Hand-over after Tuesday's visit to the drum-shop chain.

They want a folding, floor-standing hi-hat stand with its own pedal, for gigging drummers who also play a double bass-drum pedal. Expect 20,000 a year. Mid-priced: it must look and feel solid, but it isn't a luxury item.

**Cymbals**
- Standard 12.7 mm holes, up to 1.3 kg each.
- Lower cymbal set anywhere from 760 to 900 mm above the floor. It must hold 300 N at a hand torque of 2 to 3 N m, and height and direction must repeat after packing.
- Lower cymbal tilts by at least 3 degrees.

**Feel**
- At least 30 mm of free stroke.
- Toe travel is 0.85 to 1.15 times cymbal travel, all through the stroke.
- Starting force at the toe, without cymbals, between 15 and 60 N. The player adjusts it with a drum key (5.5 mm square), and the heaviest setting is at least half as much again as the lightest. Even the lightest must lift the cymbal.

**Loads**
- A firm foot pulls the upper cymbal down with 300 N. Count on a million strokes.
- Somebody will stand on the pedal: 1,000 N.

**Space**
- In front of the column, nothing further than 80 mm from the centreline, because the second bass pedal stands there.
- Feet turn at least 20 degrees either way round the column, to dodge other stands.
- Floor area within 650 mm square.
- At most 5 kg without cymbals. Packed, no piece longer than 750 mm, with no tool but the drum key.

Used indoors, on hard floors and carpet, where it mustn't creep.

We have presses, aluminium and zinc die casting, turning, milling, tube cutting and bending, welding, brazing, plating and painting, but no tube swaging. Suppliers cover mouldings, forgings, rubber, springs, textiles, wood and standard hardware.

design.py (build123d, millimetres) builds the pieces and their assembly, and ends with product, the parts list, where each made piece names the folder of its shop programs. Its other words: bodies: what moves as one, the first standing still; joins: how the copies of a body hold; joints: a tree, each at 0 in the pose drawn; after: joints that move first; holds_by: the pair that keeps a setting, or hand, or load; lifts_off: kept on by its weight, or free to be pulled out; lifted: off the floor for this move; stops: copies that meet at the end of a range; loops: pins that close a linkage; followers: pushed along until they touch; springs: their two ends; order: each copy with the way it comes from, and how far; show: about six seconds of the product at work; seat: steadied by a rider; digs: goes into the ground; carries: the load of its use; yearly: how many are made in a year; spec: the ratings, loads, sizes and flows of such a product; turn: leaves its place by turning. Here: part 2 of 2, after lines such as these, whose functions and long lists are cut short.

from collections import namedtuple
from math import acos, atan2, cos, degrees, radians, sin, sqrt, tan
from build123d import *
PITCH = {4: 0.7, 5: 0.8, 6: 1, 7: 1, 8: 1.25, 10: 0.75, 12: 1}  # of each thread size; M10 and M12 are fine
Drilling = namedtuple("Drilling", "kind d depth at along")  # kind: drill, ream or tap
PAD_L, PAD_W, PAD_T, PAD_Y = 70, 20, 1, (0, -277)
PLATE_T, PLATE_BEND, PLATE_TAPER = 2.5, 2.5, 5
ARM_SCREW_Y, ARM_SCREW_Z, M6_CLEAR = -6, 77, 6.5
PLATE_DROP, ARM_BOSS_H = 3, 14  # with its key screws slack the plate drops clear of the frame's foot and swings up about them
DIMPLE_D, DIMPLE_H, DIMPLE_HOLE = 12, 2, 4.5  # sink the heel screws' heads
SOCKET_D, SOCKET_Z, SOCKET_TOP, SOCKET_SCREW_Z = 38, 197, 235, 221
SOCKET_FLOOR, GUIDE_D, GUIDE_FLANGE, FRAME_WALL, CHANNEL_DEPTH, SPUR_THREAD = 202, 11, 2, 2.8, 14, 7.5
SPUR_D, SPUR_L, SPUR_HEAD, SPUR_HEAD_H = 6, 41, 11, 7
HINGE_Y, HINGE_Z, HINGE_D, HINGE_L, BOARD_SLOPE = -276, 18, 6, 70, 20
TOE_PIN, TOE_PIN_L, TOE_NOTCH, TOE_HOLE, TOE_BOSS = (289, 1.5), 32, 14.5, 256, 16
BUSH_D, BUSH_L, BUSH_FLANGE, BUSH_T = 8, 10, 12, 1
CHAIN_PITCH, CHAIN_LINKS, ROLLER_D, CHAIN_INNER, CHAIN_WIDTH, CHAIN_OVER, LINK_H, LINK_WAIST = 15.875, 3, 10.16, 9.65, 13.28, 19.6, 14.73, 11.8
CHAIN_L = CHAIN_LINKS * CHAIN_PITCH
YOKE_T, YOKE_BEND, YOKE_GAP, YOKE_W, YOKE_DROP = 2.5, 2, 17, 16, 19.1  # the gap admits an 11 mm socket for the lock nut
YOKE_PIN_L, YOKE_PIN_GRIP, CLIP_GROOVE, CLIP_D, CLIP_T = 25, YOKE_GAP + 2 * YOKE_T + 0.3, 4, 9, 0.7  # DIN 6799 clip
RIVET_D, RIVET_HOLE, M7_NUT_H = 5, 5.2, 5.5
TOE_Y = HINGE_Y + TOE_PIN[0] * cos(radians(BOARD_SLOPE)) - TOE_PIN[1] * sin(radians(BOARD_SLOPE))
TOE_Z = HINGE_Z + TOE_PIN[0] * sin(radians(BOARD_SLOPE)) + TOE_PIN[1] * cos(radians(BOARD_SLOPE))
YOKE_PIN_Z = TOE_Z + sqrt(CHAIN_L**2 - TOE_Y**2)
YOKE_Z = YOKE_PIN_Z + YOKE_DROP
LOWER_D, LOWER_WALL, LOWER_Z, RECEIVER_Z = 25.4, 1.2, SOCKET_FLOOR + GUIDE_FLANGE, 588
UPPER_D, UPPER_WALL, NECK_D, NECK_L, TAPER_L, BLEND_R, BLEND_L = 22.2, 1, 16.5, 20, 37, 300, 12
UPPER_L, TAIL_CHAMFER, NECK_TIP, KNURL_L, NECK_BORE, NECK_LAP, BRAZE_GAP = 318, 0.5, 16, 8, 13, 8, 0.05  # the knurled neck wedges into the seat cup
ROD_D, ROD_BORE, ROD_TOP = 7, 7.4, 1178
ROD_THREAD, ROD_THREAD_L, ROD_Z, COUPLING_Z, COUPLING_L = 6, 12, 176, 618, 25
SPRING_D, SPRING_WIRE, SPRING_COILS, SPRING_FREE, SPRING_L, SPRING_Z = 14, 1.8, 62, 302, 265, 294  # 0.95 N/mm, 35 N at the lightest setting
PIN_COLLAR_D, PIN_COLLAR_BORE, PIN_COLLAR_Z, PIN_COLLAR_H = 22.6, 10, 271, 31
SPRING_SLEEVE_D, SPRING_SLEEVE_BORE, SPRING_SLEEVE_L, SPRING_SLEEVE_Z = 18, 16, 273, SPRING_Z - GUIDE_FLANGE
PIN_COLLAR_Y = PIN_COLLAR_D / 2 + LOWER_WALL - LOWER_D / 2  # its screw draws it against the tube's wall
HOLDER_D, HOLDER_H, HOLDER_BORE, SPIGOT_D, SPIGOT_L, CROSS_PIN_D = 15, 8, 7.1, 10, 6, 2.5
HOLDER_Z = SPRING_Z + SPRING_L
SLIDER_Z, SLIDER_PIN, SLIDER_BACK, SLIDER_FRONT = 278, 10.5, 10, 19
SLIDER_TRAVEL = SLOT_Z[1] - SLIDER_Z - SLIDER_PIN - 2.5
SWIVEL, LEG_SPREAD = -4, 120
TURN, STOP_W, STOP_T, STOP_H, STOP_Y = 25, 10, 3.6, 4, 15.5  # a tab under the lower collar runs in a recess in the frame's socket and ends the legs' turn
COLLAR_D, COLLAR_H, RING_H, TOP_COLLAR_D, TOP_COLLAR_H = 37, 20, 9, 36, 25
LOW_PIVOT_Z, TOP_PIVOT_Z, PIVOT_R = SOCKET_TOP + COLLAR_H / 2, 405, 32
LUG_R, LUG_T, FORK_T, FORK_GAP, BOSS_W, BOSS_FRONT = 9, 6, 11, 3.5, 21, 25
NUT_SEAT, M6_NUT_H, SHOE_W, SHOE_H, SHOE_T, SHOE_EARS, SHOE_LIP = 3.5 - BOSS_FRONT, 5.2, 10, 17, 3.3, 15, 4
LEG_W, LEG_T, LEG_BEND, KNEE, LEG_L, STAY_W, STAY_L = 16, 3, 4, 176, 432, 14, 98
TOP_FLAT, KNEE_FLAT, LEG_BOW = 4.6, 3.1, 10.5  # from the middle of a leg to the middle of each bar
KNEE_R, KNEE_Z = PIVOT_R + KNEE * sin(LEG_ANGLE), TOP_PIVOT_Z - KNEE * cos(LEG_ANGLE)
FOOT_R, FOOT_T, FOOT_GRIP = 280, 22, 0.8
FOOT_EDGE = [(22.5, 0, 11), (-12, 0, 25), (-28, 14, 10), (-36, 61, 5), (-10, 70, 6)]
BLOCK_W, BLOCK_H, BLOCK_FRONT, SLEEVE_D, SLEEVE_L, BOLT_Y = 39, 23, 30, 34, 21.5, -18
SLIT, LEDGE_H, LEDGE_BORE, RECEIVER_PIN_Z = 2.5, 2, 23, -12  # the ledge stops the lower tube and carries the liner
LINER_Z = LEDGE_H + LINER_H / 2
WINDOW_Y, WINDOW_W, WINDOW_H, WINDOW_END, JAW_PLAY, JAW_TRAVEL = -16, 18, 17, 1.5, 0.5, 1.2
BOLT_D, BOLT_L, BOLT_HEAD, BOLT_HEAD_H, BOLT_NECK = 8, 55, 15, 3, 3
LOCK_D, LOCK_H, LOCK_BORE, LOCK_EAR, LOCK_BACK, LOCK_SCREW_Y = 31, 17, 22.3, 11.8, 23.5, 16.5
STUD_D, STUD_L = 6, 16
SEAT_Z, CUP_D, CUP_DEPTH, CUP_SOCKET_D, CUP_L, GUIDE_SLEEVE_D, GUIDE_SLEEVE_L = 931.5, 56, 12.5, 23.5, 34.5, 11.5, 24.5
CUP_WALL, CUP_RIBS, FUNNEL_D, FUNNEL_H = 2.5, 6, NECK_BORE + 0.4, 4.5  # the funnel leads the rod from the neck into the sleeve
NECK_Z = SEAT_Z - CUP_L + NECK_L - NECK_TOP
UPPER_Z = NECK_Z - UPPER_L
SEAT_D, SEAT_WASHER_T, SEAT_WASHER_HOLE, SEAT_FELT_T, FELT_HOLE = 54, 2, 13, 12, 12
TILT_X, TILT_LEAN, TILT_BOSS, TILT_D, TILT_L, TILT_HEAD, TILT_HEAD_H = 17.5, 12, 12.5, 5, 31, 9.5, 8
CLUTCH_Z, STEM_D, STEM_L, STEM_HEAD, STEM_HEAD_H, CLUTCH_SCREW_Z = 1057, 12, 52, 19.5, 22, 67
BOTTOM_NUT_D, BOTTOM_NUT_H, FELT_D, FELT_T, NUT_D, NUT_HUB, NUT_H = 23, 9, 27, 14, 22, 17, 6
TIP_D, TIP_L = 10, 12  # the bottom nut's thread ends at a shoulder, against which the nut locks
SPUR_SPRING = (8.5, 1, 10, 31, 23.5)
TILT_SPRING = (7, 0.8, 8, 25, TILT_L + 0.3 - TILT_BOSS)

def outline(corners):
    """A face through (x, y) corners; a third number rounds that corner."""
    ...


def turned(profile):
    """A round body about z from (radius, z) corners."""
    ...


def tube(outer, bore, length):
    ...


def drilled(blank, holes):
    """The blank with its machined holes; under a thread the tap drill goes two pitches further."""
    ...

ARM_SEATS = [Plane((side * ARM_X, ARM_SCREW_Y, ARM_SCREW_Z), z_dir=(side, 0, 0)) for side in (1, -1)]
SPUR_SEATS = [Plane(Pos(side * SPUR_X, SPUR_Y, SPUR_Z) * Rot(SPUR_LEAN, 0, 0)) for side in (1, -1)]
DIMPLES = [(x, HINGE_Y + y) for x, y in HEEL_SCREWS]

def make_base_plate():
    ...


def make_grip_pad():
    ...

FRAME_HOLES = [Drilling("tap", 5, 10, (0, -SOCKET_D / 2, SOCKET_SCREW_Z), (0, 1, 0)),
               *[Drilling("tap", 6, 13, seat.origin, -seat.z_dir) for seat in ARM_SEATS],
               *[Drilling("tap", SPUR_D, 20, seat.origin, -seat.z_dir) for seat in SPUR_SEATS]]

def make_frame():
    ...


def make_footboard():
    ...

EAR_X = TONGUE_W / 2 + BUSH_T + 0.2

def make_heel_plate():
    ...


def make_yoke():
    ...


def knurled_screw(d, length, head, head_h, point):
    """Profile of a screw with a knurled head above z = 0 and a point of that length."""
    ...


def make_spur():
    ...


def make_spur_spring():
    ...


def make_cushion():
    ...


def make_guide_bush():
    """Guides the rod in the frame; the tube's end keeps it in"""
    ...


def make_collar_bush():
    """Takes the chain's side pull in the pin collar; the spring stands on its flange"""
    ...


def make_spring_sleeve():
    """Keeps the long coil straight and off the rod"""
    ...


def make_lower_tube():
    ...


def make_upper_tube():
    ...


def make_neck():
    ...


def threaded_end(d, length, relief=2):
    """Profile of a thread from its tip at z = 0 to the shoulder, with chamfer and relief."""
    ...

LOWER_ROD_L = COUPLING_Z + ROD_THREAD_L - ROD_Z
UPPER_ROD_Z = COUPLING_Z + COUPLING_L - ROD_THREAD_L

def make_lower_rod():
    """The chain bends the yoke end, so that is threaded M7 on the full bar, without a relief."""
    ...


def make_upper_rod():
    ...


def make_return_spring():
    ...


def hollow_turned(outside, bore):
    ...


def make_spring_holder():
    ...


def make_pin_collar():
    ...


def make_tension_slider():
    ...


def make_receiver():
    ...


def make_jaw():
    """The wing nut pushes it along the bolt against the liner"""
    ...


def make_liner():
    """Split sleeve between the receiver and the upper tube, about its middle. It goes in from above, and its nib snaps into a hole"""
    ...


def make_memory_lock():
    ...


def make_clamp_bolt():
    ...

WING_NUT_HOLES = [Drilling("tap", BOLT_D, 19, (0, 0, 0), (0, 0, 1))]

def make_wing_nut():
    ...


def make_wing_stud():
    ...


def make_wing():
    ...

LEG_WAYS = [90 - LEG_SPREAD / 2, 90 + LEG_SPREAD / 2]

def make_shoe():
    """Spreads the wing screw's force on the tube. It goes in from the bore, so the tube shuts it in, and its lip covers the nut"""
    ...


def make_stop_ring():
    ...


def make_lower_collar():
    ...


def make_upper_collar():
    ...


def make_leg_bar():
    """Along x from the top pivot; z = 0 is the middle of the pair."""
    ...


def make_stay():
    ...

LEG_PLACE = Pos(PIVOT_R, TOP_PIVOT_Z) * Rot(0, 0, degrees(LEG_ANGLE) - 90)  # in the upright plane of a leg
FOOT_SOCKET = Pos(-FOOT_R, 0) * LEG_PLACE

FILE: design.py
def foot_pocket():
    with BuildPart() as pocket:
        with BuildSketch(), Locations((LEG_L - 50, 0)):
            SlotCenterToCenter(100 + FOOT_GRIP, LEG_W - FOOT_GRIP)
        extrude(amount=LEG_T - FOOT_GRIP / 2, both=True)
    return FOOT_SOCKET * pocket.part

def make_foot():
    """x points away from the column and y up from the floor."""
    top = Plane((*FOOT_EDGE[-1][:2], 0), x_dir=(0, 0, 1), z_dir=Vector(FOOT_EDGE[-1][:2]) - Vector(FOOT_EDGE[-2][:2]))
    with BuildPart() as foot:
        with BuildSketch():
            add(outline(FOOT_EDGE))
        extrude(amount=FOOT_T / 2, both=True, taper=2)
        fillet(foot.faces().filter_by(Axis.Z).edges(), 3)
        with BuildSketch(top):  # shoulders
            add([outline([(side * 6, -1), (side * 13, -1), (side * 13, 12)]) for side in (1, -1)])
        extrude(amount=50, both=True, mode=Mode.SUBTRACT)
        with Locations((-28.5, 21)):  # rim of the sole
            Cylinder(1.8, FOOT_T - 6)
        add(foot_pocket(), mode=Mode.SUBTRACT)
    return foot.part


# ---------------------------------------------------------------- seat and clutch
TILT_AXIS = Plane((TILT_X, 0, 0), z_dir=(sin(radians(TILT_LEAN)), 0, -cos(radians(TILT_LEAN))))  # from the screw's tip toward its head


def cup_moulding():
    rim, hub, floor = CUP_D / 2, GUIDE_SLEEVE_D / 2, NECK_L - CUP_L
    with BuildSketch() as pad, Locations((TILT_X + 3, 0)):
        RectangleRounded(13.5, 9.5, 3.5)
    with BuildPart() as boss:
        extrude(pad.sketch, amount=-CUP_DEPTH - 3, taper=1)
        split(bisect_by=TILT_AXIS.offset(TILT_BOSS), keep=Keep.BOTTOM)
    with BuildPart() as hollow:  # ribbed under the washer
        add(turned([(hub + 0.5, 0), (hub + 0.8, FUNNEL_H - CUP_DEPTH, 1), (hub + 3.5, 0.5 - CUP_DEPTH, 1), (hub + 5, 0.5 - CUP_DEPTH, 1),
                    (hub + 6.5, CUP_WALL - CUP_DEPTH + 0.3), (rim - 9, CUP_WALL - CUP_DEPTH + 1.5, 10), (rim - CUP_WALL, 0)]))
        with BuildSketch(), PolarLocations(rim / 2 + 3, CUP_RIBS, start_angle=180 / CUP_RIBS):
            Rectangle(rim, 1.5)
        extrude(amount=-CUP_DEPTH, taper=-1, mode=Mode.SUBTRACT)
        extrude(pad.sketch, amount=-CUP_DEPTH, taper=-1, mode=Mode.SUBTRACT)
        with BuildSketch(), Locations((TILT_X + 6.6, 0)):
            SlotOverall(5.5, 2.6, rotation=90)
        extrude(amount=-8, taper=1.5)
    with BuildPart() as cup:
        add(turned([(ROD_BORE / 2, 0), (ROD_BORE / 2 + 0.3, GUIDE_SLEEVE_L), (hub - 0.3, GUIDE_SLEEVE_L), (hub, 0), (rim, 0), (rim - 0.05, -1.5), (rim - 7.5, 1 - CUP_DEPTH, 12),
                    (CUP_SOCKET_D / 2 + 0.35, -CUP_DEPTH), (CUP_SOCKET_D / 2, -CUP_L, 1.5), (NECK_D / 2 - 0.04, -CUP_L), (NECK_D / 2 - 0.04, KNURL_L - CUP_L),
                    (NECK_TIP / 2 - 0.04, floor), (FUNNEL_D / 2, floor), (ROD_BORE / 2 + 0.1, floor + FUNNEL_H)]))
        add(boss.part)
        add(hollow.part, mode=Mode.SUBTRACT)
    return cup.part


CUP_HOLES = [Drilling("tap", TILT_D, TILT_BOSS + 2, TILT_AXIS.offset(TILT_BOSS).origin, -TILT_AXIS.z_dir)]
TILT_SCREW = knurled_screw(TILT_D, TILT_L, TILT_HEAD, TILT_HEAD_H, 2)


def make_seat_cup():
    return drilled(cup_moulding(), CUP_HOLES)


def make_tilt_screw():
    return turned(TILT_SCREW)


def make_tilt_spring():
    outer, wire, *_, fitted = TILT_SPRING
    return tube(outer, outer - 2 * wire, fitted)


def make_seat_washer():
    return tube(SEAT_D, SEAT_WASHER_HOLE, SEAT_WASHER_T)


def make_seat_felt():
    return tube(SEAT_D, FELT_HOLE, SEAT_FELT_T)


STEM_TOP = STEM_L + STEM_HEAD_H
STEM = [*threaded_end(TIP_D, TIP_L), *[(r, TIP_L + z) for r, z in threaded_end(STEM_D, STEM_L - TIP_L)], (STEM_HEAD / 2, STEM_L), (STEM_HEAD / 2, STEM_TOP)]
STEM_HOLES = [Drilling("tap", STUD_D, STEM_HEAD / 2, (STEM_HEAD / 2, 0, CLUTCH_SCREW_Z), (-1, 0, 0))]
CLUTCH_NUT = [(NUT_HUB / 2, NUT_H), (NUT_HUB / 2, NUT_H / 2), (NUT_D / 2 - 0.4, NUT_H / 2), (NUT_D / 2, NUT_H / 2 - 0.4), (NUT_D / 2, 0)]
BOTTOM_NUT = [(STEM_D / 2, TIP_L), (STEM_D / 2, BOTTOM_NUT_H), (BOTTOM_NUT_D / 2 - 0.4, BOTTOM_NUT_H), (BOTTOM_NUT_D / 2, BOTTOM_NUT_H - 0.4), (BOTTOM_NUT_D / 2, 0)]


def make_clutch_stem():
    return drilled(hollow_turned(STEM, ROD_BORE), STEM_HOLES)


def make_clutch_nut():
    return hollow_turned(CLUTCH_NUT, STEM_D)


def make_bottom_nut():
    return hollow_turned(BOTTOM_NUT, TIP_D)


def make_clutch_felt():
    return tube(FELT_D, FELT_HOLE, FELT_T)


# ---------------------------------------------------------------- bought parts
def shank(d, length):
    return [(0, -length), (d / 2 - 0.6, -length), (d / 2, 0.6 - length), (d / 2, 0)]


def with_socket(body, top, across, depth):
    with BuildPart() as screw:
        add(body)
        with BuildSketch(Plane.XY.offset(top)):
            RegularPolygon(across / 2, 6, major_radius=False)
        extrude(amount=-depth, mode=Mode.SUBTRACT)
    return screw.part


def make_button_screw(d, length):
    return with_socket(turned([*shank(d, length), (0.95 * d, 0), (0.95 * d, 0.1 * d), (0.55 * d, 0.55 * d, 0.4 * d), (0, 0.55 * d)]), 0.55 * d, 0.6 * d, 0.4 * d)


def make_set_screw(d, length):
    return with_socket(turned([*shank(d, length), (0, 0)]), 0, d / 2, 2.3)


def make_key_screw(length):
    """M6 with the 5.5 mm square of a drum key."""
    with BuildPart() as screw:
        add(turned([*shank(6, length), (5, 0), (5, 1.8, 0.7), (0, 1.8)]))
        with BuildSketch(Plane.XY.offset(1.8)):
            RectangleRounded(5.5, 5.5, 0.5)
        extrude(amount=6.5)
    return screw.part


def make_nut(d, flats, height):
    corner = 0.58 * flats
    with BuildPart() as nut:
        with BuildSketch():
            RegularPolygon(flats / 2, 6, major_radius=False, rotation=30)
        extrude(amount=height)
        add(hollow_turned([(flats / 2, 0), (corner, 0.6), (corner, height - 0.6), (flats / 2, height)], d), mode=Mode.INTERSECT)
    return nut.part


def make_rivet(grip):
    """Semi-tubular, as set: only its hollow end is rolled over, so the shank doesn't swell and the joint stays a pivot."""
    r = RIVET_D / 2
    return turned([(0, 1.5), (2.5, 1.5, 8), (4.5, 0.4), (4.5, 0), (r, 0), (r, -grip), (3.75, -grip), (3.75, -grip - 0.9, 0.7), (1.75, -grip - 0.9, 0.9), (1.75, 0.5 - grip), (0, 1.3 - grip)])


def make_yoke_pin():
    r, groove = RIVET_D / 2, (-YOKE_PIN_GRIP - CLIP_T - 0.05, -YOKE_PIN_GRIP)
    return turned([*shank(RIVET_D, YOKE_PIN_L)[:3], (r, groove[0]), *[(CLIP_GROOVE / 2, z) for z in groove], (r, groove[1]), (r, 0), (4, 0), (4, 1.6, 1), (0, 1.6)])


def make_clip():
    with BuildPart() as clip:
        add(tube(CLIP_D, CLIP_GROOVE, CLIP_T))
        Box(CLIP_D, 0.84 * CLIP_GROOVE, CLIP_D, align=(Align.MIN, Align.CENTER, Align.CENTER), mode=Mode.SUBTRACT)
    return clip.part


def make_dowel(d, length):
    return turned([(0, 0), (0.4 * d, 0), (d / 2, d / 10), (d / 2, length - d / 10), (0.4 * d, length), (0, length)])


def make_hinge_bush():
    return hollow_turned([(BUSH_D / 2, BUSH_T - BUSH_L), (BUSH_D / 2, 0), (BUSH_FLANGE / 2, 0), (BUSH_FLANGE / 2, BUSH_T)], HINGE_D + 0.06)


def make_grooved_pin():
    return turned([*shank(3, 5), (2.6, 0), (2, 1.8, 1.5), (0, 1.8)])

def make_chain():
    """Inner, outer and inner link along x; the end bushes are open for the toe pin and the yoke pin."""
    with BuildPart() as chain:
        for number in range(CHAIN_LINKS):
            inside = CHAIN_WIDTH / 2 if number % 2 else CHAIN_INNER / 2
            with BuildSketch(Plane.XY.offset(inside)), Locations(((number + 0.5) * CHAIN_PITCH, 0)):
                Rectangle(CHAIN_PITCH, LINK_WAIST)
                with GridLocations(CHAIN_PITCH, 0, 2, 1):
                    Circle(LINK_H / 2)
            extrude(amount=(CHAIN_WIDTH - CHAIN_INNER) / 2)
        mirror(about=Plane.XY)
        with Locations((CHAIN_L / 2, 0)):
            with GridLocations(CHAIN_PITCH, 0, CHAIN_LINKS + 1, 1):
                Cylinder(ROLLER_D / 2, CHAIN_INNER)
            with GridLocations(CHAIN_PITCH, 0, CHAIN_LINKS - 1, 1):
                Cylinder(RIVET_D / 2, CHAIN_OVER)
            with GridLocations(CHAIN_L, 0, 2, 1):
                Hole(RIVET_D / 2 + 0.07)
    return chain.part


# ---------------------------------------------------------------- assembly
def facing(at, way):
    return Plane(at, z_dir=way).location


def at_height(z):
    return Pos(0, 0, z)


FRONT, BACK, RIGHT, LEFT, ABOVE, BELOW = (0, -1, 0), (0, 1, 0), (1, 0, 0), (-1, 0, 0), (0, 0, 1), (0, 0, -1)
TO_FRONT, TO_RIGHT, OVER = Rot(90, 0, 0), Rot(0, 90, 0), Rot(180, 0, 0)
HINGE = Pos(0, HINGE_Y, HINGE_Z)
LEGS = Rot(0, 0, SWIVEL)

LEG_PLANES = [LEGS * Rot(0, 0, way) * TO_FRONT for way in LEG_WAYS]
WASHER_T = 1.6
TOP_GRIP, KNEE_GRIP = 2 * TOP_FLAT + LEG_T, 2 * KNEE_FLAT + LEG_T
YOKE_PIN = Pos(-YOKE_GAP / 2 - YOKE_T, 0, YOKE_PIN_Z) * Rot(0, -90, 0)
BOLT_Z, LOCK_Z = RECEIVER_Z + BLOCK_H / 2, RECEIVER_Z + BLOCK_H
BLOCK_SIDE, JAW_SIDE = BLOCK_W / 2 - 0.08, BLOCK_W / 2 + JAW_TRAVEL
LEG_WING = LEGS * Pos(0, -LOWER_D / 2 - SHOE_T - STUD_L, TOP_PIVOT_Z) * TO_FRONT * Rot(0, 0, 35)
CLUTCH_WING = Pos(ROD_D / 2 + STUD_L, 0, CLUTCH_Z + CLUTCH_SCREW_Z) * TO_RIGHT * Rot(0, 0, 25)
WING_NUT = Pos(JAW_SIDE + WASHER_T, BOLT_Y, BOLT_Z) * TO_RIGHT
LOCK_SEAT = facing((0.08 - LOCK_EAR, LOCK_SCREW_Y, LOCK_Z + LOCK_H / 2), LEFT)
TENSION_SEAT = Pos(0, -SLIDER_FRONT, SLIDER_Z) * TO_FRONT
SWIVEL_SCREW = LEGS * Pos(0, -LOWER_D / 2 - 8, LOW_PIVOT_Z) * TO_FRONT
TILT_TIP = at_height(SEAT_Z) * TILT_AXIS.location
FELT_Z = CLUTCH_Z + BOTTOM_NUT_H

if __name__ == "__main__":
    key_screw, set_screw, wing, stud = make_key_screw(20), make_set_screw(5, 8), make_wing(), make_wing_stud()
    bar, foot, stay, clutch_nut, washer = make_leg_bar(), make_foot(), make_stay(), make_clutch_nut(), tube(12, 6.4, WASHER_T)
    assembly = Compound(children=[
        make_frame(),  # Frame-1
        make_base_plate(),  # Base plate-1
        *[Pos(0, y) * make_grip_pad() for y in PAD_Y],  # Grip pad
        *[seat.offset(PLATE_T).location * key_screw for seat in ARM_SEATS],  # Key screw
        *[seat.offset(SPUR_SPRING[-1]).location * make_spur() for seat in SPUR_SEATS],  # Spur
        *[seat.location * make_spur_spring() for seat in SPUR_SEATS],  # Spur spring
        HINGE * make_heel_plate(),  # Heel plate-1
        *[Pos(x, y, PAD_T + DIMPLE_H) * OVER * make_button_screw(4, 10) for x, y in DIMPLES],  # Heel screw
        *[HINGE * facing((side * (EAR_X - 0.1), 0, 0), (-side, 0, 0)) * make_hinge_bush() for side in (1, -1)],  # Hinge bush
        HINGE * Pos(-HINGE_L / 2, 0) * TO_RIGHT * make_dowel(HINGE_D, HINGE_L),  # Hinge pin-1
        HINGE * Rot(BOARD_SLOPE, 0, 0) * make_footboard(),  # Footboard-1
        Pos(-TOE_PIN_L / 2, TOE_Y, TOE_Z) * TO_RIGHT * make_dowel(RIVET_D, TOE_PIN_L),  # Toe pin-1
        Plane((0, TOE_Y, TOE_Z), x_dir=(0, -TOE_Y, YOKE_PIN_Z - TOE_Z), z_dir=RIGHT).location * make_chain(),  # Chain-1
        at_height(YOKE_Z) * make_yoke(),  # Yoke-1
        YOKE_PIN * make_yoke_pin(),  # Yoke pin-1
        YOKE_PIN * at_height(-YOKE_PIN_GRIP - CLIP_T) * make_clip(),  # Yoke clip-1
        at_height(YOKE_Z - YOKE_T) * OVER * make_nut(ROD_D, 11, M7_NUT_H),  # Lock nut-1
        at_height(YOKE_Z) * make_cushion(),  # Cushion-1
        at_height(SOCKET_FLOOR) * make_guide_bush(),  # Guide bush-1
        at_height(LOWER_Z) * make_lower_tube(),  # Lower tube-1
        Pos(0, -LOWER_D / 2 - 8, SOCKET_SCREW_Z) * TO_FRONT * make_button_screw(5, 8),  # Socket screw-1
        at_height(ROD_Z) * make_lower_rod(),  # Lower rod-1
        at_height(COUPLING_Z) * make_nut(ROD_THREAD, 10, COUPLING_L),  # Coupling-1
        at_height(UPPER_ROD_Z) * make_upper_rod(),  # Upper rod-1
        at_height(HOLDER_Z) * make_spring_holder(),  # Spring holder-1
        Pos(-6, 0, HOLDER_Z + HOLDER_H / 2) * TO_RIGHT * tube(CROSS_PIN_D, CROSS_PIN_D - 1, 12),  # Cross pin-1
        at_height(SPRING_Z) * make_return_spring(),  # Return spring-1
        Pos(0, PIN_COLLAR_Y, PIN_COLLAR_Z) * make_pin_collar(),  # Pin collar-1
        Pos(0, PIN_COLLAR_Y, SPRING_SLEEVE_Z) * make_collar_bush(),  # Collar bush-1
        Pos(0, PIN_COLLAR_Y, SPRING_SLEEVE_Z) * make_spring_sleeve(),  # Spring sleeve-1
        at_height(SLIDER_Z) * make_tension_slider(),  # Tension slider-1
        Pos(0, -SLIDER_FRONT, SLIDER_Z + SLIDER_PIN) * TO_FRONT * make_set_screw(5, 12),  # Slider pin-1
        TENSION_SEAT * washer,  # Slider washer-1
        TENSION_SEAT * at_height(WASHER_T) * make_key_screw(16),  # Tension screw-1
        LEGS * at_height(LOW_PIVOT_Z) * make_lower_collar(),  # Lower collar-1
        at_height(SOCKET_TOP + COLLAR_H + 0.2 + RING_H / 2) * make_stop_ring(),  # Stop ring-1
        SWIVEL_SCREW * set_screw,  # Set screw-1
        Pos(0, -LOWER_D / 2 - 8, SOCKET_TOP + COLLAR_H + 0.2 + RING_H / 2) * TO_FRONT * set_screw,  # Set screw-2
        LEGS * at_height(TOP_PIVOT_Z) * make_upper_collar(),  # Upper collar-1
        LEGS * Pos(0, NUT_SEAT + M6_NUT_H, TOP_PIVOT_Z) * TO_FRONT * make_nut(STUD_D, 10, M6_NUT_H),  # Collar nut-1
        LEGS * at_height(TOP_PIVOT_Z) * make_shoe(),  # Shoe-1
        *[place * wing for place in (LEG_WING, CLUTCH_WING)],  # Wing
        *[place * stud for place in (LEG_WING, CLUTCH_WING)],  # Wing stud
        *[plane * LEG_PLACE * Rot(flip, 0, 0) * bar for plane in LEG_PLANES for flip in (0, 180)],  # Leg bar
        *[plane * Pos(FOOT_R, 0) * foot for plane in LEG_PLANES],  # Foot
        *[plane * Pos(PIVOT_R, LOW_PIVOT_Z) * Rot(0, 0, degrees(atan2(KNEE_Z - LOW_PIVOT_Z, KNEE_R - PIVOT_R))) * stay for plane in LEG_PLANES],  # Stay
        *[plane * Pos(PIVOT_R, TOP_PIVOT_Z, -TOP_GRIP / 2) * OVER * make_rivet(TOP_GRIP) for plane in LEG_PLANES],  # Top rivet
        *[plane * Pos(KNEE_R, KNEE_Z, -KNEE_GRIP / 2) * OVER * make_rivet(KNEE_GRIP) for plane in LEG_PLANES],  # Knee rivet
        *[plane * Pos(PIVOT_R, LOW_PIVOT_Z, -FORK_T / 2) * OVER * make_rivet(FORK_T) for plane in LEG_PLANES],  # Fork rivet
        at_height(RECEIVER_Z) * make_receiver(),  # Receiver-1
        facing((0, SLEEVE_D / 2 - 0.1, RECEIVER_Z + RECEIVER_PIN_Z), BACK) * make_grooved_pin(),  # Receiver pin-1
        at_height(RECEIVER_Z + LINER_Z) * make_liner(),  # Liner-1
        Pos(-BLOCK_SIDE, BOLT_Y, BOLT_Z) * Rot(0, -90, 0) * make_clamp_bolt(),  # Clamp bolt-1
        at_height(RECEIVER_Z) * make_jaw(),  # Jaw-1
        Pos(JAW_SIDE, BOLT_Y, BOLT_Z) * TO_RIGHT * tube(16, 8.4, WASHER_T),  # Clamp washer-1
        WING_NUT * make_wing_nut(),  # Wing nut-1
        at_height(LOCK_Z) * make_memory_lock(),  # Memory lock-1
        LOCK_SEAT * washer,  # Memory washer-1
        LOCK_SEAT * at_height(WASHER_T) * make_key_screw(25),  # Memory screw-1
        at_height(UPPER_Z) * make_upper_tube(),  # Upper tube-1
        at_height(NECK_Z) * make_neck(),  # Neck-1
        at_height(SEAT_Z) * make_seat_cup(),  # Seat cup-1
        TILT_TIP * at_height(TILT_L + 0.3) * make_tilt_screw(),  # Tilt screw-1
        TILT_TIP * at_height(TILT_BOSS) * make_tilt_spring(),  # Tilt spring-1
        at_height(SEAT_Z) * make_seat_washer(),  # Seat washer-1
        at_height(SEAT_Z + SEAT_WASHER_T) * make_seat_felt(),  # Seat felt-1
        at_height(CLUTCH_Z) * make_clutch_stem(),  # Clutch stem-1
        at_height(CLUTCH_Z) * make_bottom_nut(),  # Bottom nut-1
        *[at_height(FELT_Z + n * FELT_T) * make_clutch_felt() for n in (0, 1)],  # Clutch felt
        at_height(FELT_Z + 2 * FELT_T) * clutch_nut,  # Clutch nut-1
        at_height(FELT_Z + 2 * FELT_T + 2 * NUT_H) * OVER * clutch_nut,  # Clutch nut-2
    ])


def made(material, finish, **more):
    return {"material": material, "finish": finish, **more}


def bought(name, finish, **more):
    return {"bought": name, "finish": finish, **more}


def thread(male, d, start, end):
    return {"male": male, "d": d, "pitch": PITCH[d], "from": start, "to": end}


def along_z(male, d, z0, z1):
    return thread(male, d, [0, 0, z0], [0, 0, z1])


def tapped(holes):
    return [thread(False, hole.d, Vector(hole.at), Vector(hole.at) + Vector(hole.along) * hole.depth) for hole in holes if hole.kind == "tap"]


def key_screw_entry(length, grams):
    return bought(f"drum key tension screw M6 x {length}, square 5.5, steel, chrome", "chrome", material="mild steel", grams=grams, threads=[along_z(True, 6, 0, -length)])


ALUMINIUM, ZINC, SHEET, TUBE = "aluminium A380", "zinc", "steel DC01", "mild steel S235"
FREE_CUTTING, WIRE, SPRING_STEEL = "free-cutting steel 11SMnPb30", "cold-heading steel C10C", "spring steel"
PIECES = {
    "Frame": made(ALUMINIUM, "black paint", threads=tapped([hole._replace(depth=SPUR_THREAD) for hole in FRAME_HOLES[-2:]])),
    "Base plate": made(SHEET, "black paint"),
    "Grip pad": made("rubber", "black rubber"),
    "Spur": made(WIRE, "chrome", threads=[along_z(True, SPUR_D, -SPUR_L, -1.5)]),
    "Spur spring": made("stainless steel 304", "stainless steel"),
    "Heel plate": made(ALUMINIUM, "aluminium"),
    "Footboard": made(ALUMINIUM, "aluminium"),
    "Yoke": made(SHEET, "chrome", threads=[along_z(False, ROD_D, 0, -YOKE_T)]),
    "Cushion": made("rubber", "black rubber"),
    "Guide bush": made("acetal (POM)", "black plastic"),
    "Lower tube": made(TUBE, "chrome"),
    "Lower rod": made("steel C45", "nickel", threads=[along_z(True, ROD_D, 0, ROD_THREAD_L), along_z(True, ROD_THREAD, LOWER_ROD_L, LOWER_ROD_L - ROD_THREAD_L + 2)]),
    "Upper rod": made(FREE_CUTTING, "chrome", threads=[along_z(True, ROD_THREAD, 0, ROD_THREAD_L - 2)]),
    "Spring holder": made(FREE_CUTTING, "blackened steel"),
    "Return spring": made(SPRING_STEEL, "steel"),
    "Pin collar": made(FREE_CUTTING, "blackened steel"),
    "Collar bush": made("acetal (POM)", "black plastic"),
    "Spring sleeve": made("PA6", "black plastic"),
    "Tension slider": made(ZINC, "chrome"),
    "Lower collar": made(ZINC, "chrome"),
    "Stop ring": made(ZINC, "chrome"),
    "Upper collar": made(ZINC, "chrome"),
    "Shoe": made(ZINC, "zinc"),
    "Wing": made(ZINC, "chrome"),
    "Wing stud": made(WIRE, "chrome", threads=[along_z(True, STUD_D, -STUD_L, 0)]),
    "Leg bar": made(SHEET, "chrome"),
    "Stay": made(SHEET, "chrome"),
    "Foot": made("rubber", "black rubber"),
    "Receiver": made(ZINC, "chrome"),
    "Jaw": made(ZINC, "chrome"),
    "Liner": made("PA6", "black plastic", flexible=True),
    "Clamp bolt": made(WIRE, "chrome", threads=[along_z(True, BOLT_D, -BOLT_L, -BOLT_NECK - 2)]),
    "Wing nut": made(ZINC, "chrome", threads=tapped(WING_NUT_HOLES)),
    "Memory lock": made(ZINC, "chrome"),
    "Upper tube": made(TUBE, "chrome"),
    "Neck": made(WIRE, "chrome"),
    "Seat cup": made("PA6", "black plastic", threads=tapped(CUP_HOLES)),
    "Tilt screw": made(WIRE, "nickel", threads=[along_z(True, TILT_D, -TILT_L, -1.5)]),
    "Tilt spring": made("stainless steel 304", "stainless steel"),
    "Seat washer": made(SHEET, "nickel"),
    "Seat felt": made("felt", "dark grey felt"),
    "Clutch stem": made(FREE_CUTTING, "chrome", threads=[along_z(True, TIP_D, 0, TIP_L - 2), along_z(True, STEM_D, TIP_L, STEM_L - 2), *tapped(STEM_HOLES)]),
    "Clutch nut": made(FREE_CUTTING, "chrome", threads=[along_z(False, STEM_D, 0, NUT_H)]),
    "Bottom nut": made(FREE_CUTTING, "chrome", threads=[along_z(False, TIP_D, 0, TIP_L)]),
    "Clutch felt": made("felt", "dark grey felt"),
}
for name, entry in PIECES.items():
    entry["folder"] = name.lower().replace(" ", "_")
PIECES |= {
    "Key screw": key_screw_entry(20, 6.2),
    "Tension screw": key_screw_entry(16, 5.5),
    "Memory screw": key_screw_entry(25, 7.1),
    "Heel screw": bought("ISO7380 M4x10 with thread lock patch", "zinc steel"),
    "Socket screw": bought("ISO7380 M5x8 with thread lock patch", "chrome"),
    "Set screw": bought("ISO4026 M5x8", "blackened steel"),
    "Slider pin": bought("ISO4026 M5x12", "blackened steel"),
    "Slider washer": bought("ISO7089 M6", "chrome"),
    "Memory washer": bought("ISO7089 M6", "chrome"),
    "Clamp washer": bought("ISO7089 M8", "chrome"),
    "Lock nut": bought("hexagon nut M7, DIN 934, 11 across flats", "zinc steel", material="mild steel", grams=3.1, threads=[along_z(False, ROD_D, 0, M7_NUT_H)]),
    "Collar nut": bought("ISO4032 M6", "zinc steel"),
    "Coupling": bought(f"hexagon coupling nut M6 x {COUPLING_L}, 10 across flats", "zinc steel", material="mild steel", grams=12, threads=[along_z(False, ROD_THREAD, 0, COUPLING_L)]),
    "Hinge pin": bought(f"ISO2338 {HINGE_D}x{HINGE_L}", "steel"),
    "Toe pin": bought(f"ISO2338 {RIVET_D}x{TOE_PIN_L}", "steel"),
    "Hinge bush": bought("flanged plain bush 6 x 8 x 10, flange 12, plastic", "dark grey plastic", material="filled pa6 with solid lubricant", grams=0.41),
    "Cross pin": bought("slotted spring pin ISO 8752 2.5 x 12, heavy duty, 4.38 kN", "oiled spring steel", material="spring steel", grams=0.274, flexible=True),
    "Receiver pin": bought("grooved pin 3 x 5, round head, steel, ISO 8746", "zinc steel", material="mild steel", grams=0.451),
    "Chain": bought("roller chain 10B-1, simplex, 3 pitches, nickel plated", "nickel", material="steel", grams=48),
    "Yoke pin": bought(f"clevis pin {RIVET_D} x {YOKE_PIN_L} with clip groove, nickel-plated", "nickel", material="free-cutting steel", grams=4.4),
    "Yoke clip": bought(f"DIN6799 {CLIP_GROOVE}", "stainless steel"),
    **{name: bought(f"semi-tubular rivet {RIVET_D} x {grip + 3:.0f}, oval head, steel", "chrome", material="mild steel", grams=2.4, set=True)
       for name, grip in (("Top rivet", TOP_GRIP), ("Knee rivet", KNEE_GRIP), ("Fork rivet", FORK_T))},
}

PEDAL_TRAVEL, STROKE, FOLD = 17.9, 89.7, 113  # until the toe, and the folded legs, meet the frame

STOW, STOW_PEDAL = 91.9, 15  # the plate swings up, with the board held down on it, until the heel meets the legs' wing screw
SET_UP = {"stow.slide": 0, "stow.turn": 0}  # the plate as it is clamped for playing
SWIVEL_RANGE = [-TURN - SWIVEL, TURN - SWIVEL]  # until the lower collar's tab meets the end of its recess; beyond that the stand tips easily
HEIGHT_DOWN, LIFT_OUT = UPPER_Z - PIN_COLLAR_Z - PIN_COLLAR_H, LOCK_Z - UPPER_Z
NUT_TURNS = (STEM_L - BOTTOM_NUT_H - 2 * FELT_T - 2 * NUT_H) / PITCH[STEM_D]  # room for the top cymbal, and for its play
ON_AXIS = [0, 0, RECEIVER_Z]


def on_leg(leg, r, z):
    return {"at": (LEG_PLANES[leg] * Pos(r, z)).position, "axis": Plane(LEG_PLANES[leg]).z_dir}


def slide(name, on, moves, travel, **more):
    return {"name": name, "type": "slide", "on": on, "moves": moves, "at": ON_AXIS, "axis": ABOVE, "range": travel, **more}


def screw(name, on, place, d, turns, **more):
    """A screw that backs out along the z of its place."""
    return {"name": name, "type": "screw", "on": on, "moves": name, "at": place.position, "axis": Plane(place).z_dir, "pitch": PITCH[d], "range": [360 * n for n in turns],
            "comes_out": True, **more}


def put(copies, way=None, travel=30, **more):
    return {"put": copies.split(", "), **({"from": way, "travel": travel} if way else {}), **more}

def leg_steps(leg):
    """Stay and bars of one leg are laid on the collars and riveted."""
    n, side, out = leg + 1, Plane(LEG_PLANES[leg]).z_dir, Plane(LEG_PLANES[leg]).x_dir
    return [put(f"Stay-{n}", out), put(f"Fork rivet-{n}", -side), put(f"Leg bar-{2 * n - 1}", side), put(f"Leg bar-{2 * n}", -side),
            put(f"Top rivet-{n}, Knee rivet-{n}", -side), put(f"Foot-{n}", Plane(LEG_PLANES[leg] * LEG_PLACE).x_dir, 50)]


def wing_steps(n, place, travel):
    return [{"group": f"wing screw {n}", "steps": [put(f"Wing stud-{n}"), put(f"Wing-{n}", Plane(place).z_dir)]}, put(f"@wing screw {n}", Plane(place).z_dir, travel)]


product = {
    "name": "Two-legged hi-hat stand",
    "yearly": 20000,
    "pieces": PIECES,
    "bodies": {
        "base": ["Frame-1"],
        "plate": ["Base plate-1", "Grip pad-1", "Grip pad-2", "Heel plate-1", "Heel screw-1", "Heel screw-2", "Heel screw-3", "Hinge bush-1", "Hinge bush-2"],
        **{f"key screw {n}": [f"Key screw-{n}"] for n in (1, 2)},
        "footboard": ["Footboard-1", "Hinge pin-1", "Toe pin-1"],
        "chain": ["Chain-1"],
        "rod": ["Lower rod-1", "Coupling-1", "Upper rod-1", "Spring holder-1", "Cross pin-1", "Yoke-1", "Yoke pin-1", "Yoke clip-1", "Lock nut-1", "Cushion-1"],
        "clutch": ["Clutch stem-1", "Clutch felt-1", "Clutch felt-2", "Bottom nut-1"],
        "play": ["Clutch nut-1", "Clutch nut-2"],
        "clutch screw": ["Wing-2", "Wing stud-2"],
        "tensioner": ["Tension slider-1", "Slider pin-1", "Slider washer-1", "Tension screw-1", "Pin collar-1", "Collar bush-1", "Spring sleeve-1"],
        "wing nut": ["Wing nut-1"],
        "seat": ["Upper tube-1", "Neck-1", "Seat cup-1", "Tilt spring-1"],
        "tilt screw": ["Tilt screw-1"],
        "washer": ["Seat washer-1", "Seat felt-1"],
        "memory lock": ["Memory lock-1", "Memory washer-1"],
        "memory screw": ["Memory screw-1"],
        "lower collar": ["Lower collar-1", "Fork rivet-1", "Fork rivet-2"],
        "swivel screw": ["Set screw-1"],
        "upper collar": ["Upper collar-1", "Collar nut-1", "Shoe-1"],
        "leg screw": ["Wing-1", "Wing stud-1"],
        **{f"spur {n}": [f"Spur-{n}"] for n in (1, 2)},
        **{f"leg {n}": [f"Leg bar-{2 * n - 1}", f"Leg bar-{2 * n}", f"Top rivet-{n}", f"Knee rivet-{n}", f"Foot-{n}"] for n in (1, 2)},
        **{f"stay {n}": [f"Stay-{n}"] for n in (1, 2)},
    },
    # The slider pin and the coupling's lower thread are set in threadlocker; the neck is silver-brazed by torch
    "joins": [
        *[[f"Grip pad-{n}", "Base plate-1", "glue"] for n in (1, 2)],
        *[[f"Hinge bush-{n}", "Heel plate-1", "press"] for n in (1, 2)],
        *[[f"Wing-{n}", f"Wing stud-{n}", "overmould"] for n in (1, 2)],
        *[[f"Foot-{(n + 1) // 2}", f"Leg bar-{n}", "press"] for n in (1, 2, 3, 4)],
        ["Hinge pin-1", "Footboard-1", "press"], ["Toe pin-1", "Footboard-1", "press"],
        ["Receiver-1", "Lower tube-1", "press"], ["Receiver pin-1", "Receiver-1", "press"], ["Liner-1", "Receiver-1", "snap"],
        ["Cross pin-1", "Lower rod-1", "press"], ["Spring sleeve-1", "Pin collar-1", "press"], ["Seat cup-1", "Neck-1", "press"],
        ["Neck-1", "Upper tube-1", "solder"], ["Seat felt-1", "Seat washer-1", "rests"],
    ],
    "joints": [
        # For carrying, the plate drops in its slots and swings up in front of the column; the chain then draws the rod down
        {"name": "stow", "type": "turn-slide", "on": "base", "moves": "plate", "at": [0, ARM_SCREW_Y, ARM_SCREW_Z + PLATE_DROP], "axis": BELOW, "about": LEFT,
         "range": {"slide": [0, PLATE_DROP], "turn": [0, STOW]}, "holds_by": ["Key screw-1", "Base plate-1"], "lifted": True,
         "after": {"key screw 1": 360, "key screw 2": 360, "pedal": STOW_PEDAL, **SET_UP, "stow.slide": PLATE_DROP}},
        {"name": "pedal", "type": "hinge", "on": "plate", "moves": "footboard", "at": HINGE.position, "axis": LEFT, "range": [0, PEDAL_TRAVEL], "holds_by": "hand", "after": SET_UP},
        {"name": "chain", "type": "hinge", "on": "footboard", "moves": "chain", "at": [0, TOE_Y, TOE_Z], "axis": RIGHT},
        slide("rod", "base", "rod", [-STROKE, 0]),
        # Slackened, the clutch also turns on the rod, and the upper tube in its liner and memory lock
        slide("clutch", "rod", "clutch", [SEAT_Z + GUIDE_SLEEVE_L - CLUTCH_Z, ROD_TOP - CLUTCH_Z], comes_out=True, holds_by=["Wing stud-2", "Upper rod-1"], after={"clutch screw": 360}),
        # The tension screw is slackened half a turn first and travels with the slider
        slide("tension", "base", "tensioner", [0, SLIDER_TRAVEL], holds_by=["Tension slider-1", "Lower tube-1"]),
        # What holds the tube is the jaw, which the wing nut presses on the liner; the liner by itself only hugs it
        slide("lift", "base", "memory lock", [0, LIFT_OUT], comes_out=True, holds_by=["Liner-1", "Upper tube-1"], after={"wing nut": 360}),
        slide("height", "memory lock", "seat", [-HEIGHT_DOWN, LIFT_OUT + LOCK_H], comes_out=True, holds_by=["Memory lock-1", "Upper tube-1"],
              after={"wing nut": 360, "memory screw": 360}),
        {"name": "swivel", "type": "hinge", "on": "base", "moves": "lower collar", "at": ON_AXIS, "axis": ABOVE, "range": SWIVEL_RANGE, "holds_by": ["Set screw-1", "Lower tube-1"],
         "after": {"leg screw": 360, "swivel screw": 360}, "lifted": True},
        # At 0 the feet meet the floor; the collar can go a little lower to set the column plumb
        slide("fold", "lower collar", "upper collar", [0, FOLD], holds_by=["Shoe-1", "Lower tube-1"], after={"leg screw": 360}, lifted=True),
        screw("clutch screw", "clutch", CLUTCH_WING, STUD_D, (0, 7)),
        # The two nuts are turned one after the other and jammed together
        screw("play", "clutch", at_height(CLUTCH_Z), STEM_D, (0, NUT_TURNS), comes_out=False),
        screw("wing nut", "base", WING_NUT, BOLT_D, (0, 12)),
        screw("leg screw", "upper collar", LEG_WING, STUD_D, (0, 6)),
        screw("swivel screw", "lower collar", SWIVEL_SCREW, 5, (0, 10)),
        screw("memory screw", "memory lock", LOCK_SEAT, 6, (0, 24)),
        *[screw(f"key screw {n}", "base", seat.location, 6, (0, 18)) for n, seat in enumerate(ARM_SEATS, 1)],
        *[screw(f"spur {n}", "base", seat.location, SPUR_D, (-8, 19), holds_by=[f"Spur spring-{n}", "Frame-1"]) for n, seat in enumerate(SPUR_SEATS, 1)],
        screw("tilt screw", "seat", TILT_TIP, TILT_D, (-4, 17), holds_by=["Tilt spring-1", "Seat cup-1"]),
        {"name": "tilt", "type": "hinge", "on": "seat", "moves": "washer", "at": [-SEAT_D / 2, 0, SEAT_Z], "axis": FRONT, "range": [0, 4], "lifts_off": True},
        *[{"name": f"leg {leg + 1}", "type": "hinge", "on": "upper collar", "moves": f"leg {leg + 1}", **on_leg(leg, PIVOT_R, TOP_PIVOT_Z)} for leg in (0, 1)],
        *[{"name": f"stay {leg + 1}", "type": "hinge", "on": "lower collar", "moves": f"stay {leg + 1}", **on_leg(leg, PIVOT_R, LOW_PIVOT_Z)} for leg in (0, 1)],
    ],
    "loops": [{"between": ["chain", "rod"], "at": [0, 0, YOKE_PIN_Z], "axis": RIGHT},
              *[{"between": [f"stay {leg + 1}", f"leg {leg + 1}"], **on_leg(leg, KNEE_R, KNEE_Z)} for leg in (0, 1)]],
    "stops": [{"joint": "pedal", "at": 0, "between": ["Cushion-1", "Frame-1"]},
              {"joint": "pedal", "at": PEDAL_TRAVEL, "between": ["Footboard-1", "Frame-1"]},
              {"joint": "stow.turn", "at": STOW, "between": ["Heel plate-1", "Wing-1"]},
              {"joint": "tension", "at": 0, "between": ["Tension screw-1", "Lower tube-1"]},
              {"joint": "tension", "at": SLIDER_TRAVEL, "between": ["Slider pin-1", "Lower tube-1"]},
              {"joint": "height", "at": -HEIGHT_DOWN, "between": ["Upper tube-1", "Pin collar-1"]},
              *[{"joint": "swivel", "at": end, "between": ["Lower collar-1", "Frame-1"]} for end in SWIVEL_RANGE],
              {"joint": "play", "at": 360 * NUT_TURNS, "between": ["Clutch nut-2", "Clutch stem-1"]},
              {"joint": "fold", "at": FOLD, "between": ["Leg bar-1", "Frame-1"]}],
    "springs": [{"copy": "Return spring-1", "from": ["tensioner", [0, 0, SPRING_Z]], "to": ["rod", [0, 0, HOLDER_Z]]},
                *[{"copy": f"Spur spring-{n}", "from": ["base", seat.origin], "to": [f"spur {n}", seat.offset(SPUR_SPRING[-1]).origin]} for n, seat in enumerate(SPUR_SEATS, 1)],
                {"copy": "Tilt spring-1", "from": ["seat", (TILT_TIP * at_height(TILT_BOSS)).position], "to": ["tilt screw", (TILT_TIP * at_height(TILT_L + 0.3)).position]}],
    "followers": [{"joint": "tilt", "between": ["Seat washer-1", "Tilt screw-1"], "toward": -1}],
    "digs": ["Spur-1", "Spur-2"],
    "order": [
        put("Lower tube-1"),
        {"group": "legs", "steps": [
            put("Lower collar-1, Upper collar-1"), put("Collar nut-1", ABOVE), put("Shoe-1", path=[Plane(LEG_WING).z_dir * -14, (0, 0, 30)]), *leg_steps(0), *leg_steps(1),
            put("Stop ring-1", FRONT, 60)]},
        put("@legs", ABOVE, 600), put("Set screw-1", Plane(LEG_WING).z_dir), put("Set screw-2", FRONT), *wing_steps(1, LEG_WING, 30),
        {"group": "spring seat", "steps": [put("Pin collar-1"), put("Collar bush-1", ABOVE), put("Spring sleeve-1", ABOVE)]},
        {"group": "spring unit", "steps": [
            put("Lower rod-1"), put("Spring holder-1", ABOVE, 120), put("Cross pin-1", RIGHT), put("Return spring-1", BELOW, 390), put("@spring seat", BELOW, 400), put("Coupling-1", ABOVE)]},
        put("@spring unit", BELOW, 450), put("Tension slider-1", FRONT), put("Slider pin-1, Slider washer-1", FRONT), put("Tension screw-1", FRONT),
        put("Guide bush-1", BELOW, 40), put("Frame-1", BELOW, 70), put("Socket screw-1", FRONT), put("Cushion-1", BELOW), put("Yoke-1", BELOW), put("Lock nut-1", BELOW, 40),
        put("Receiver-1", ABOVE, 90), put("Receiver pin-1", BACK), put("Liner-1", ABOVE, 60),
        put("Jaw-1", RIGHT), put("Clamp bolt-1", LEFT, 60), put("Clamp washer-1", RIGHT), put("Wing nut-1", RIGHT),
        {"group": "pedal", "steps": [
            put("Heel plate-1"), put("Hinge bush-1", LEFT, 12), put("Hinge bush-2", RIGHT, 12), put("Footboard-1", BACK), put("Hinge pin-1", RIGHT, 80),
            put("Chain-1", (0, YOKE_PIN_Z - TOE_Z, TOE_Y), 40), put("Toe pin-1", RIGHT, 30),
            put("Base plate-1", BELOW, 110), put("Heel screw-1, Heel screw-2, Heel screw-3", BELOW), put("Grip pad-1, Grip pad-2", BELOW)]},
        put("@pedal", FRONT, 80), put("Key screw-1", ARM_SEATS[0].z_dir), put("Key screw-2", ARM_SEATS[1].z_dir),
        put("Yoke pin-1", LEFT, 27), put("Yoke clip-1", BELOW, 10),
        put("Spur spring-1, Spur spring-2", SPUR_SEATS[0].z_dir), put("Spur-1, Spur-2", SPUR_SEATS[0].z_dir, 45),
        put("Upper rod-1", ABOVE),
        {"group": "seat", "steps": [
            put("Upper tube-1"), put("Neck-1", ABOVE), put("Memory lock-1", BELOW, 120), put("Memory washer-1", LEFT), put("Memory screw-1", LEFT), put("Seat cup-1", ABOVE),
            put("Tilt spring-1", TILT_AXIS.z_dir), put("Tilt screw-1", TILT_AXIS.z_dir, 35), put("Seat washer-1", ABOVE), put("Seat felt-1", ABOVE)]},
        put("@seat", ABOVE, 660),
        {"group": "clutch", "steps": [put("Clutch stem-1"), *[put(copy, BELOW, 55) for copy in ("Clutch nut-2", "Clutch nut-1", "Clutch felt-2", "Clutch felt-1", "Bottom nut-1")]]},
        put("@clutch", ABOVE, 130), *wing_steps(2, CLUTCH_WING, 20),
    ],
    "show": [{"move": {"pedal": angle, **SET_UP}, "seconds": 0.5} for angle in (12, 0, 12, 0, 17, 0, 6, 0, 6, 0, 12, 0)],
    "carries": [{"on": ["Seat felt-1"], "newtons": 330}],  # two cymbals, and the foot that shuts them
    "spec": {"size": [520, 512, ROD_TOP], "grams": 4500, "work": [{"drive": "pedal", "by": "foot", "out": "rod", "travel": 30, "newtons": 200}],
             "loads": [{"on": "Footboard-1", "newtons": 300, "way": BELOW}, {"on": "Upper tube-1", "newtons": 330, "way": BELOW},
                       {"on": "Clutch stem-1", "newtons": 300, "way": ABOVE}]},
}
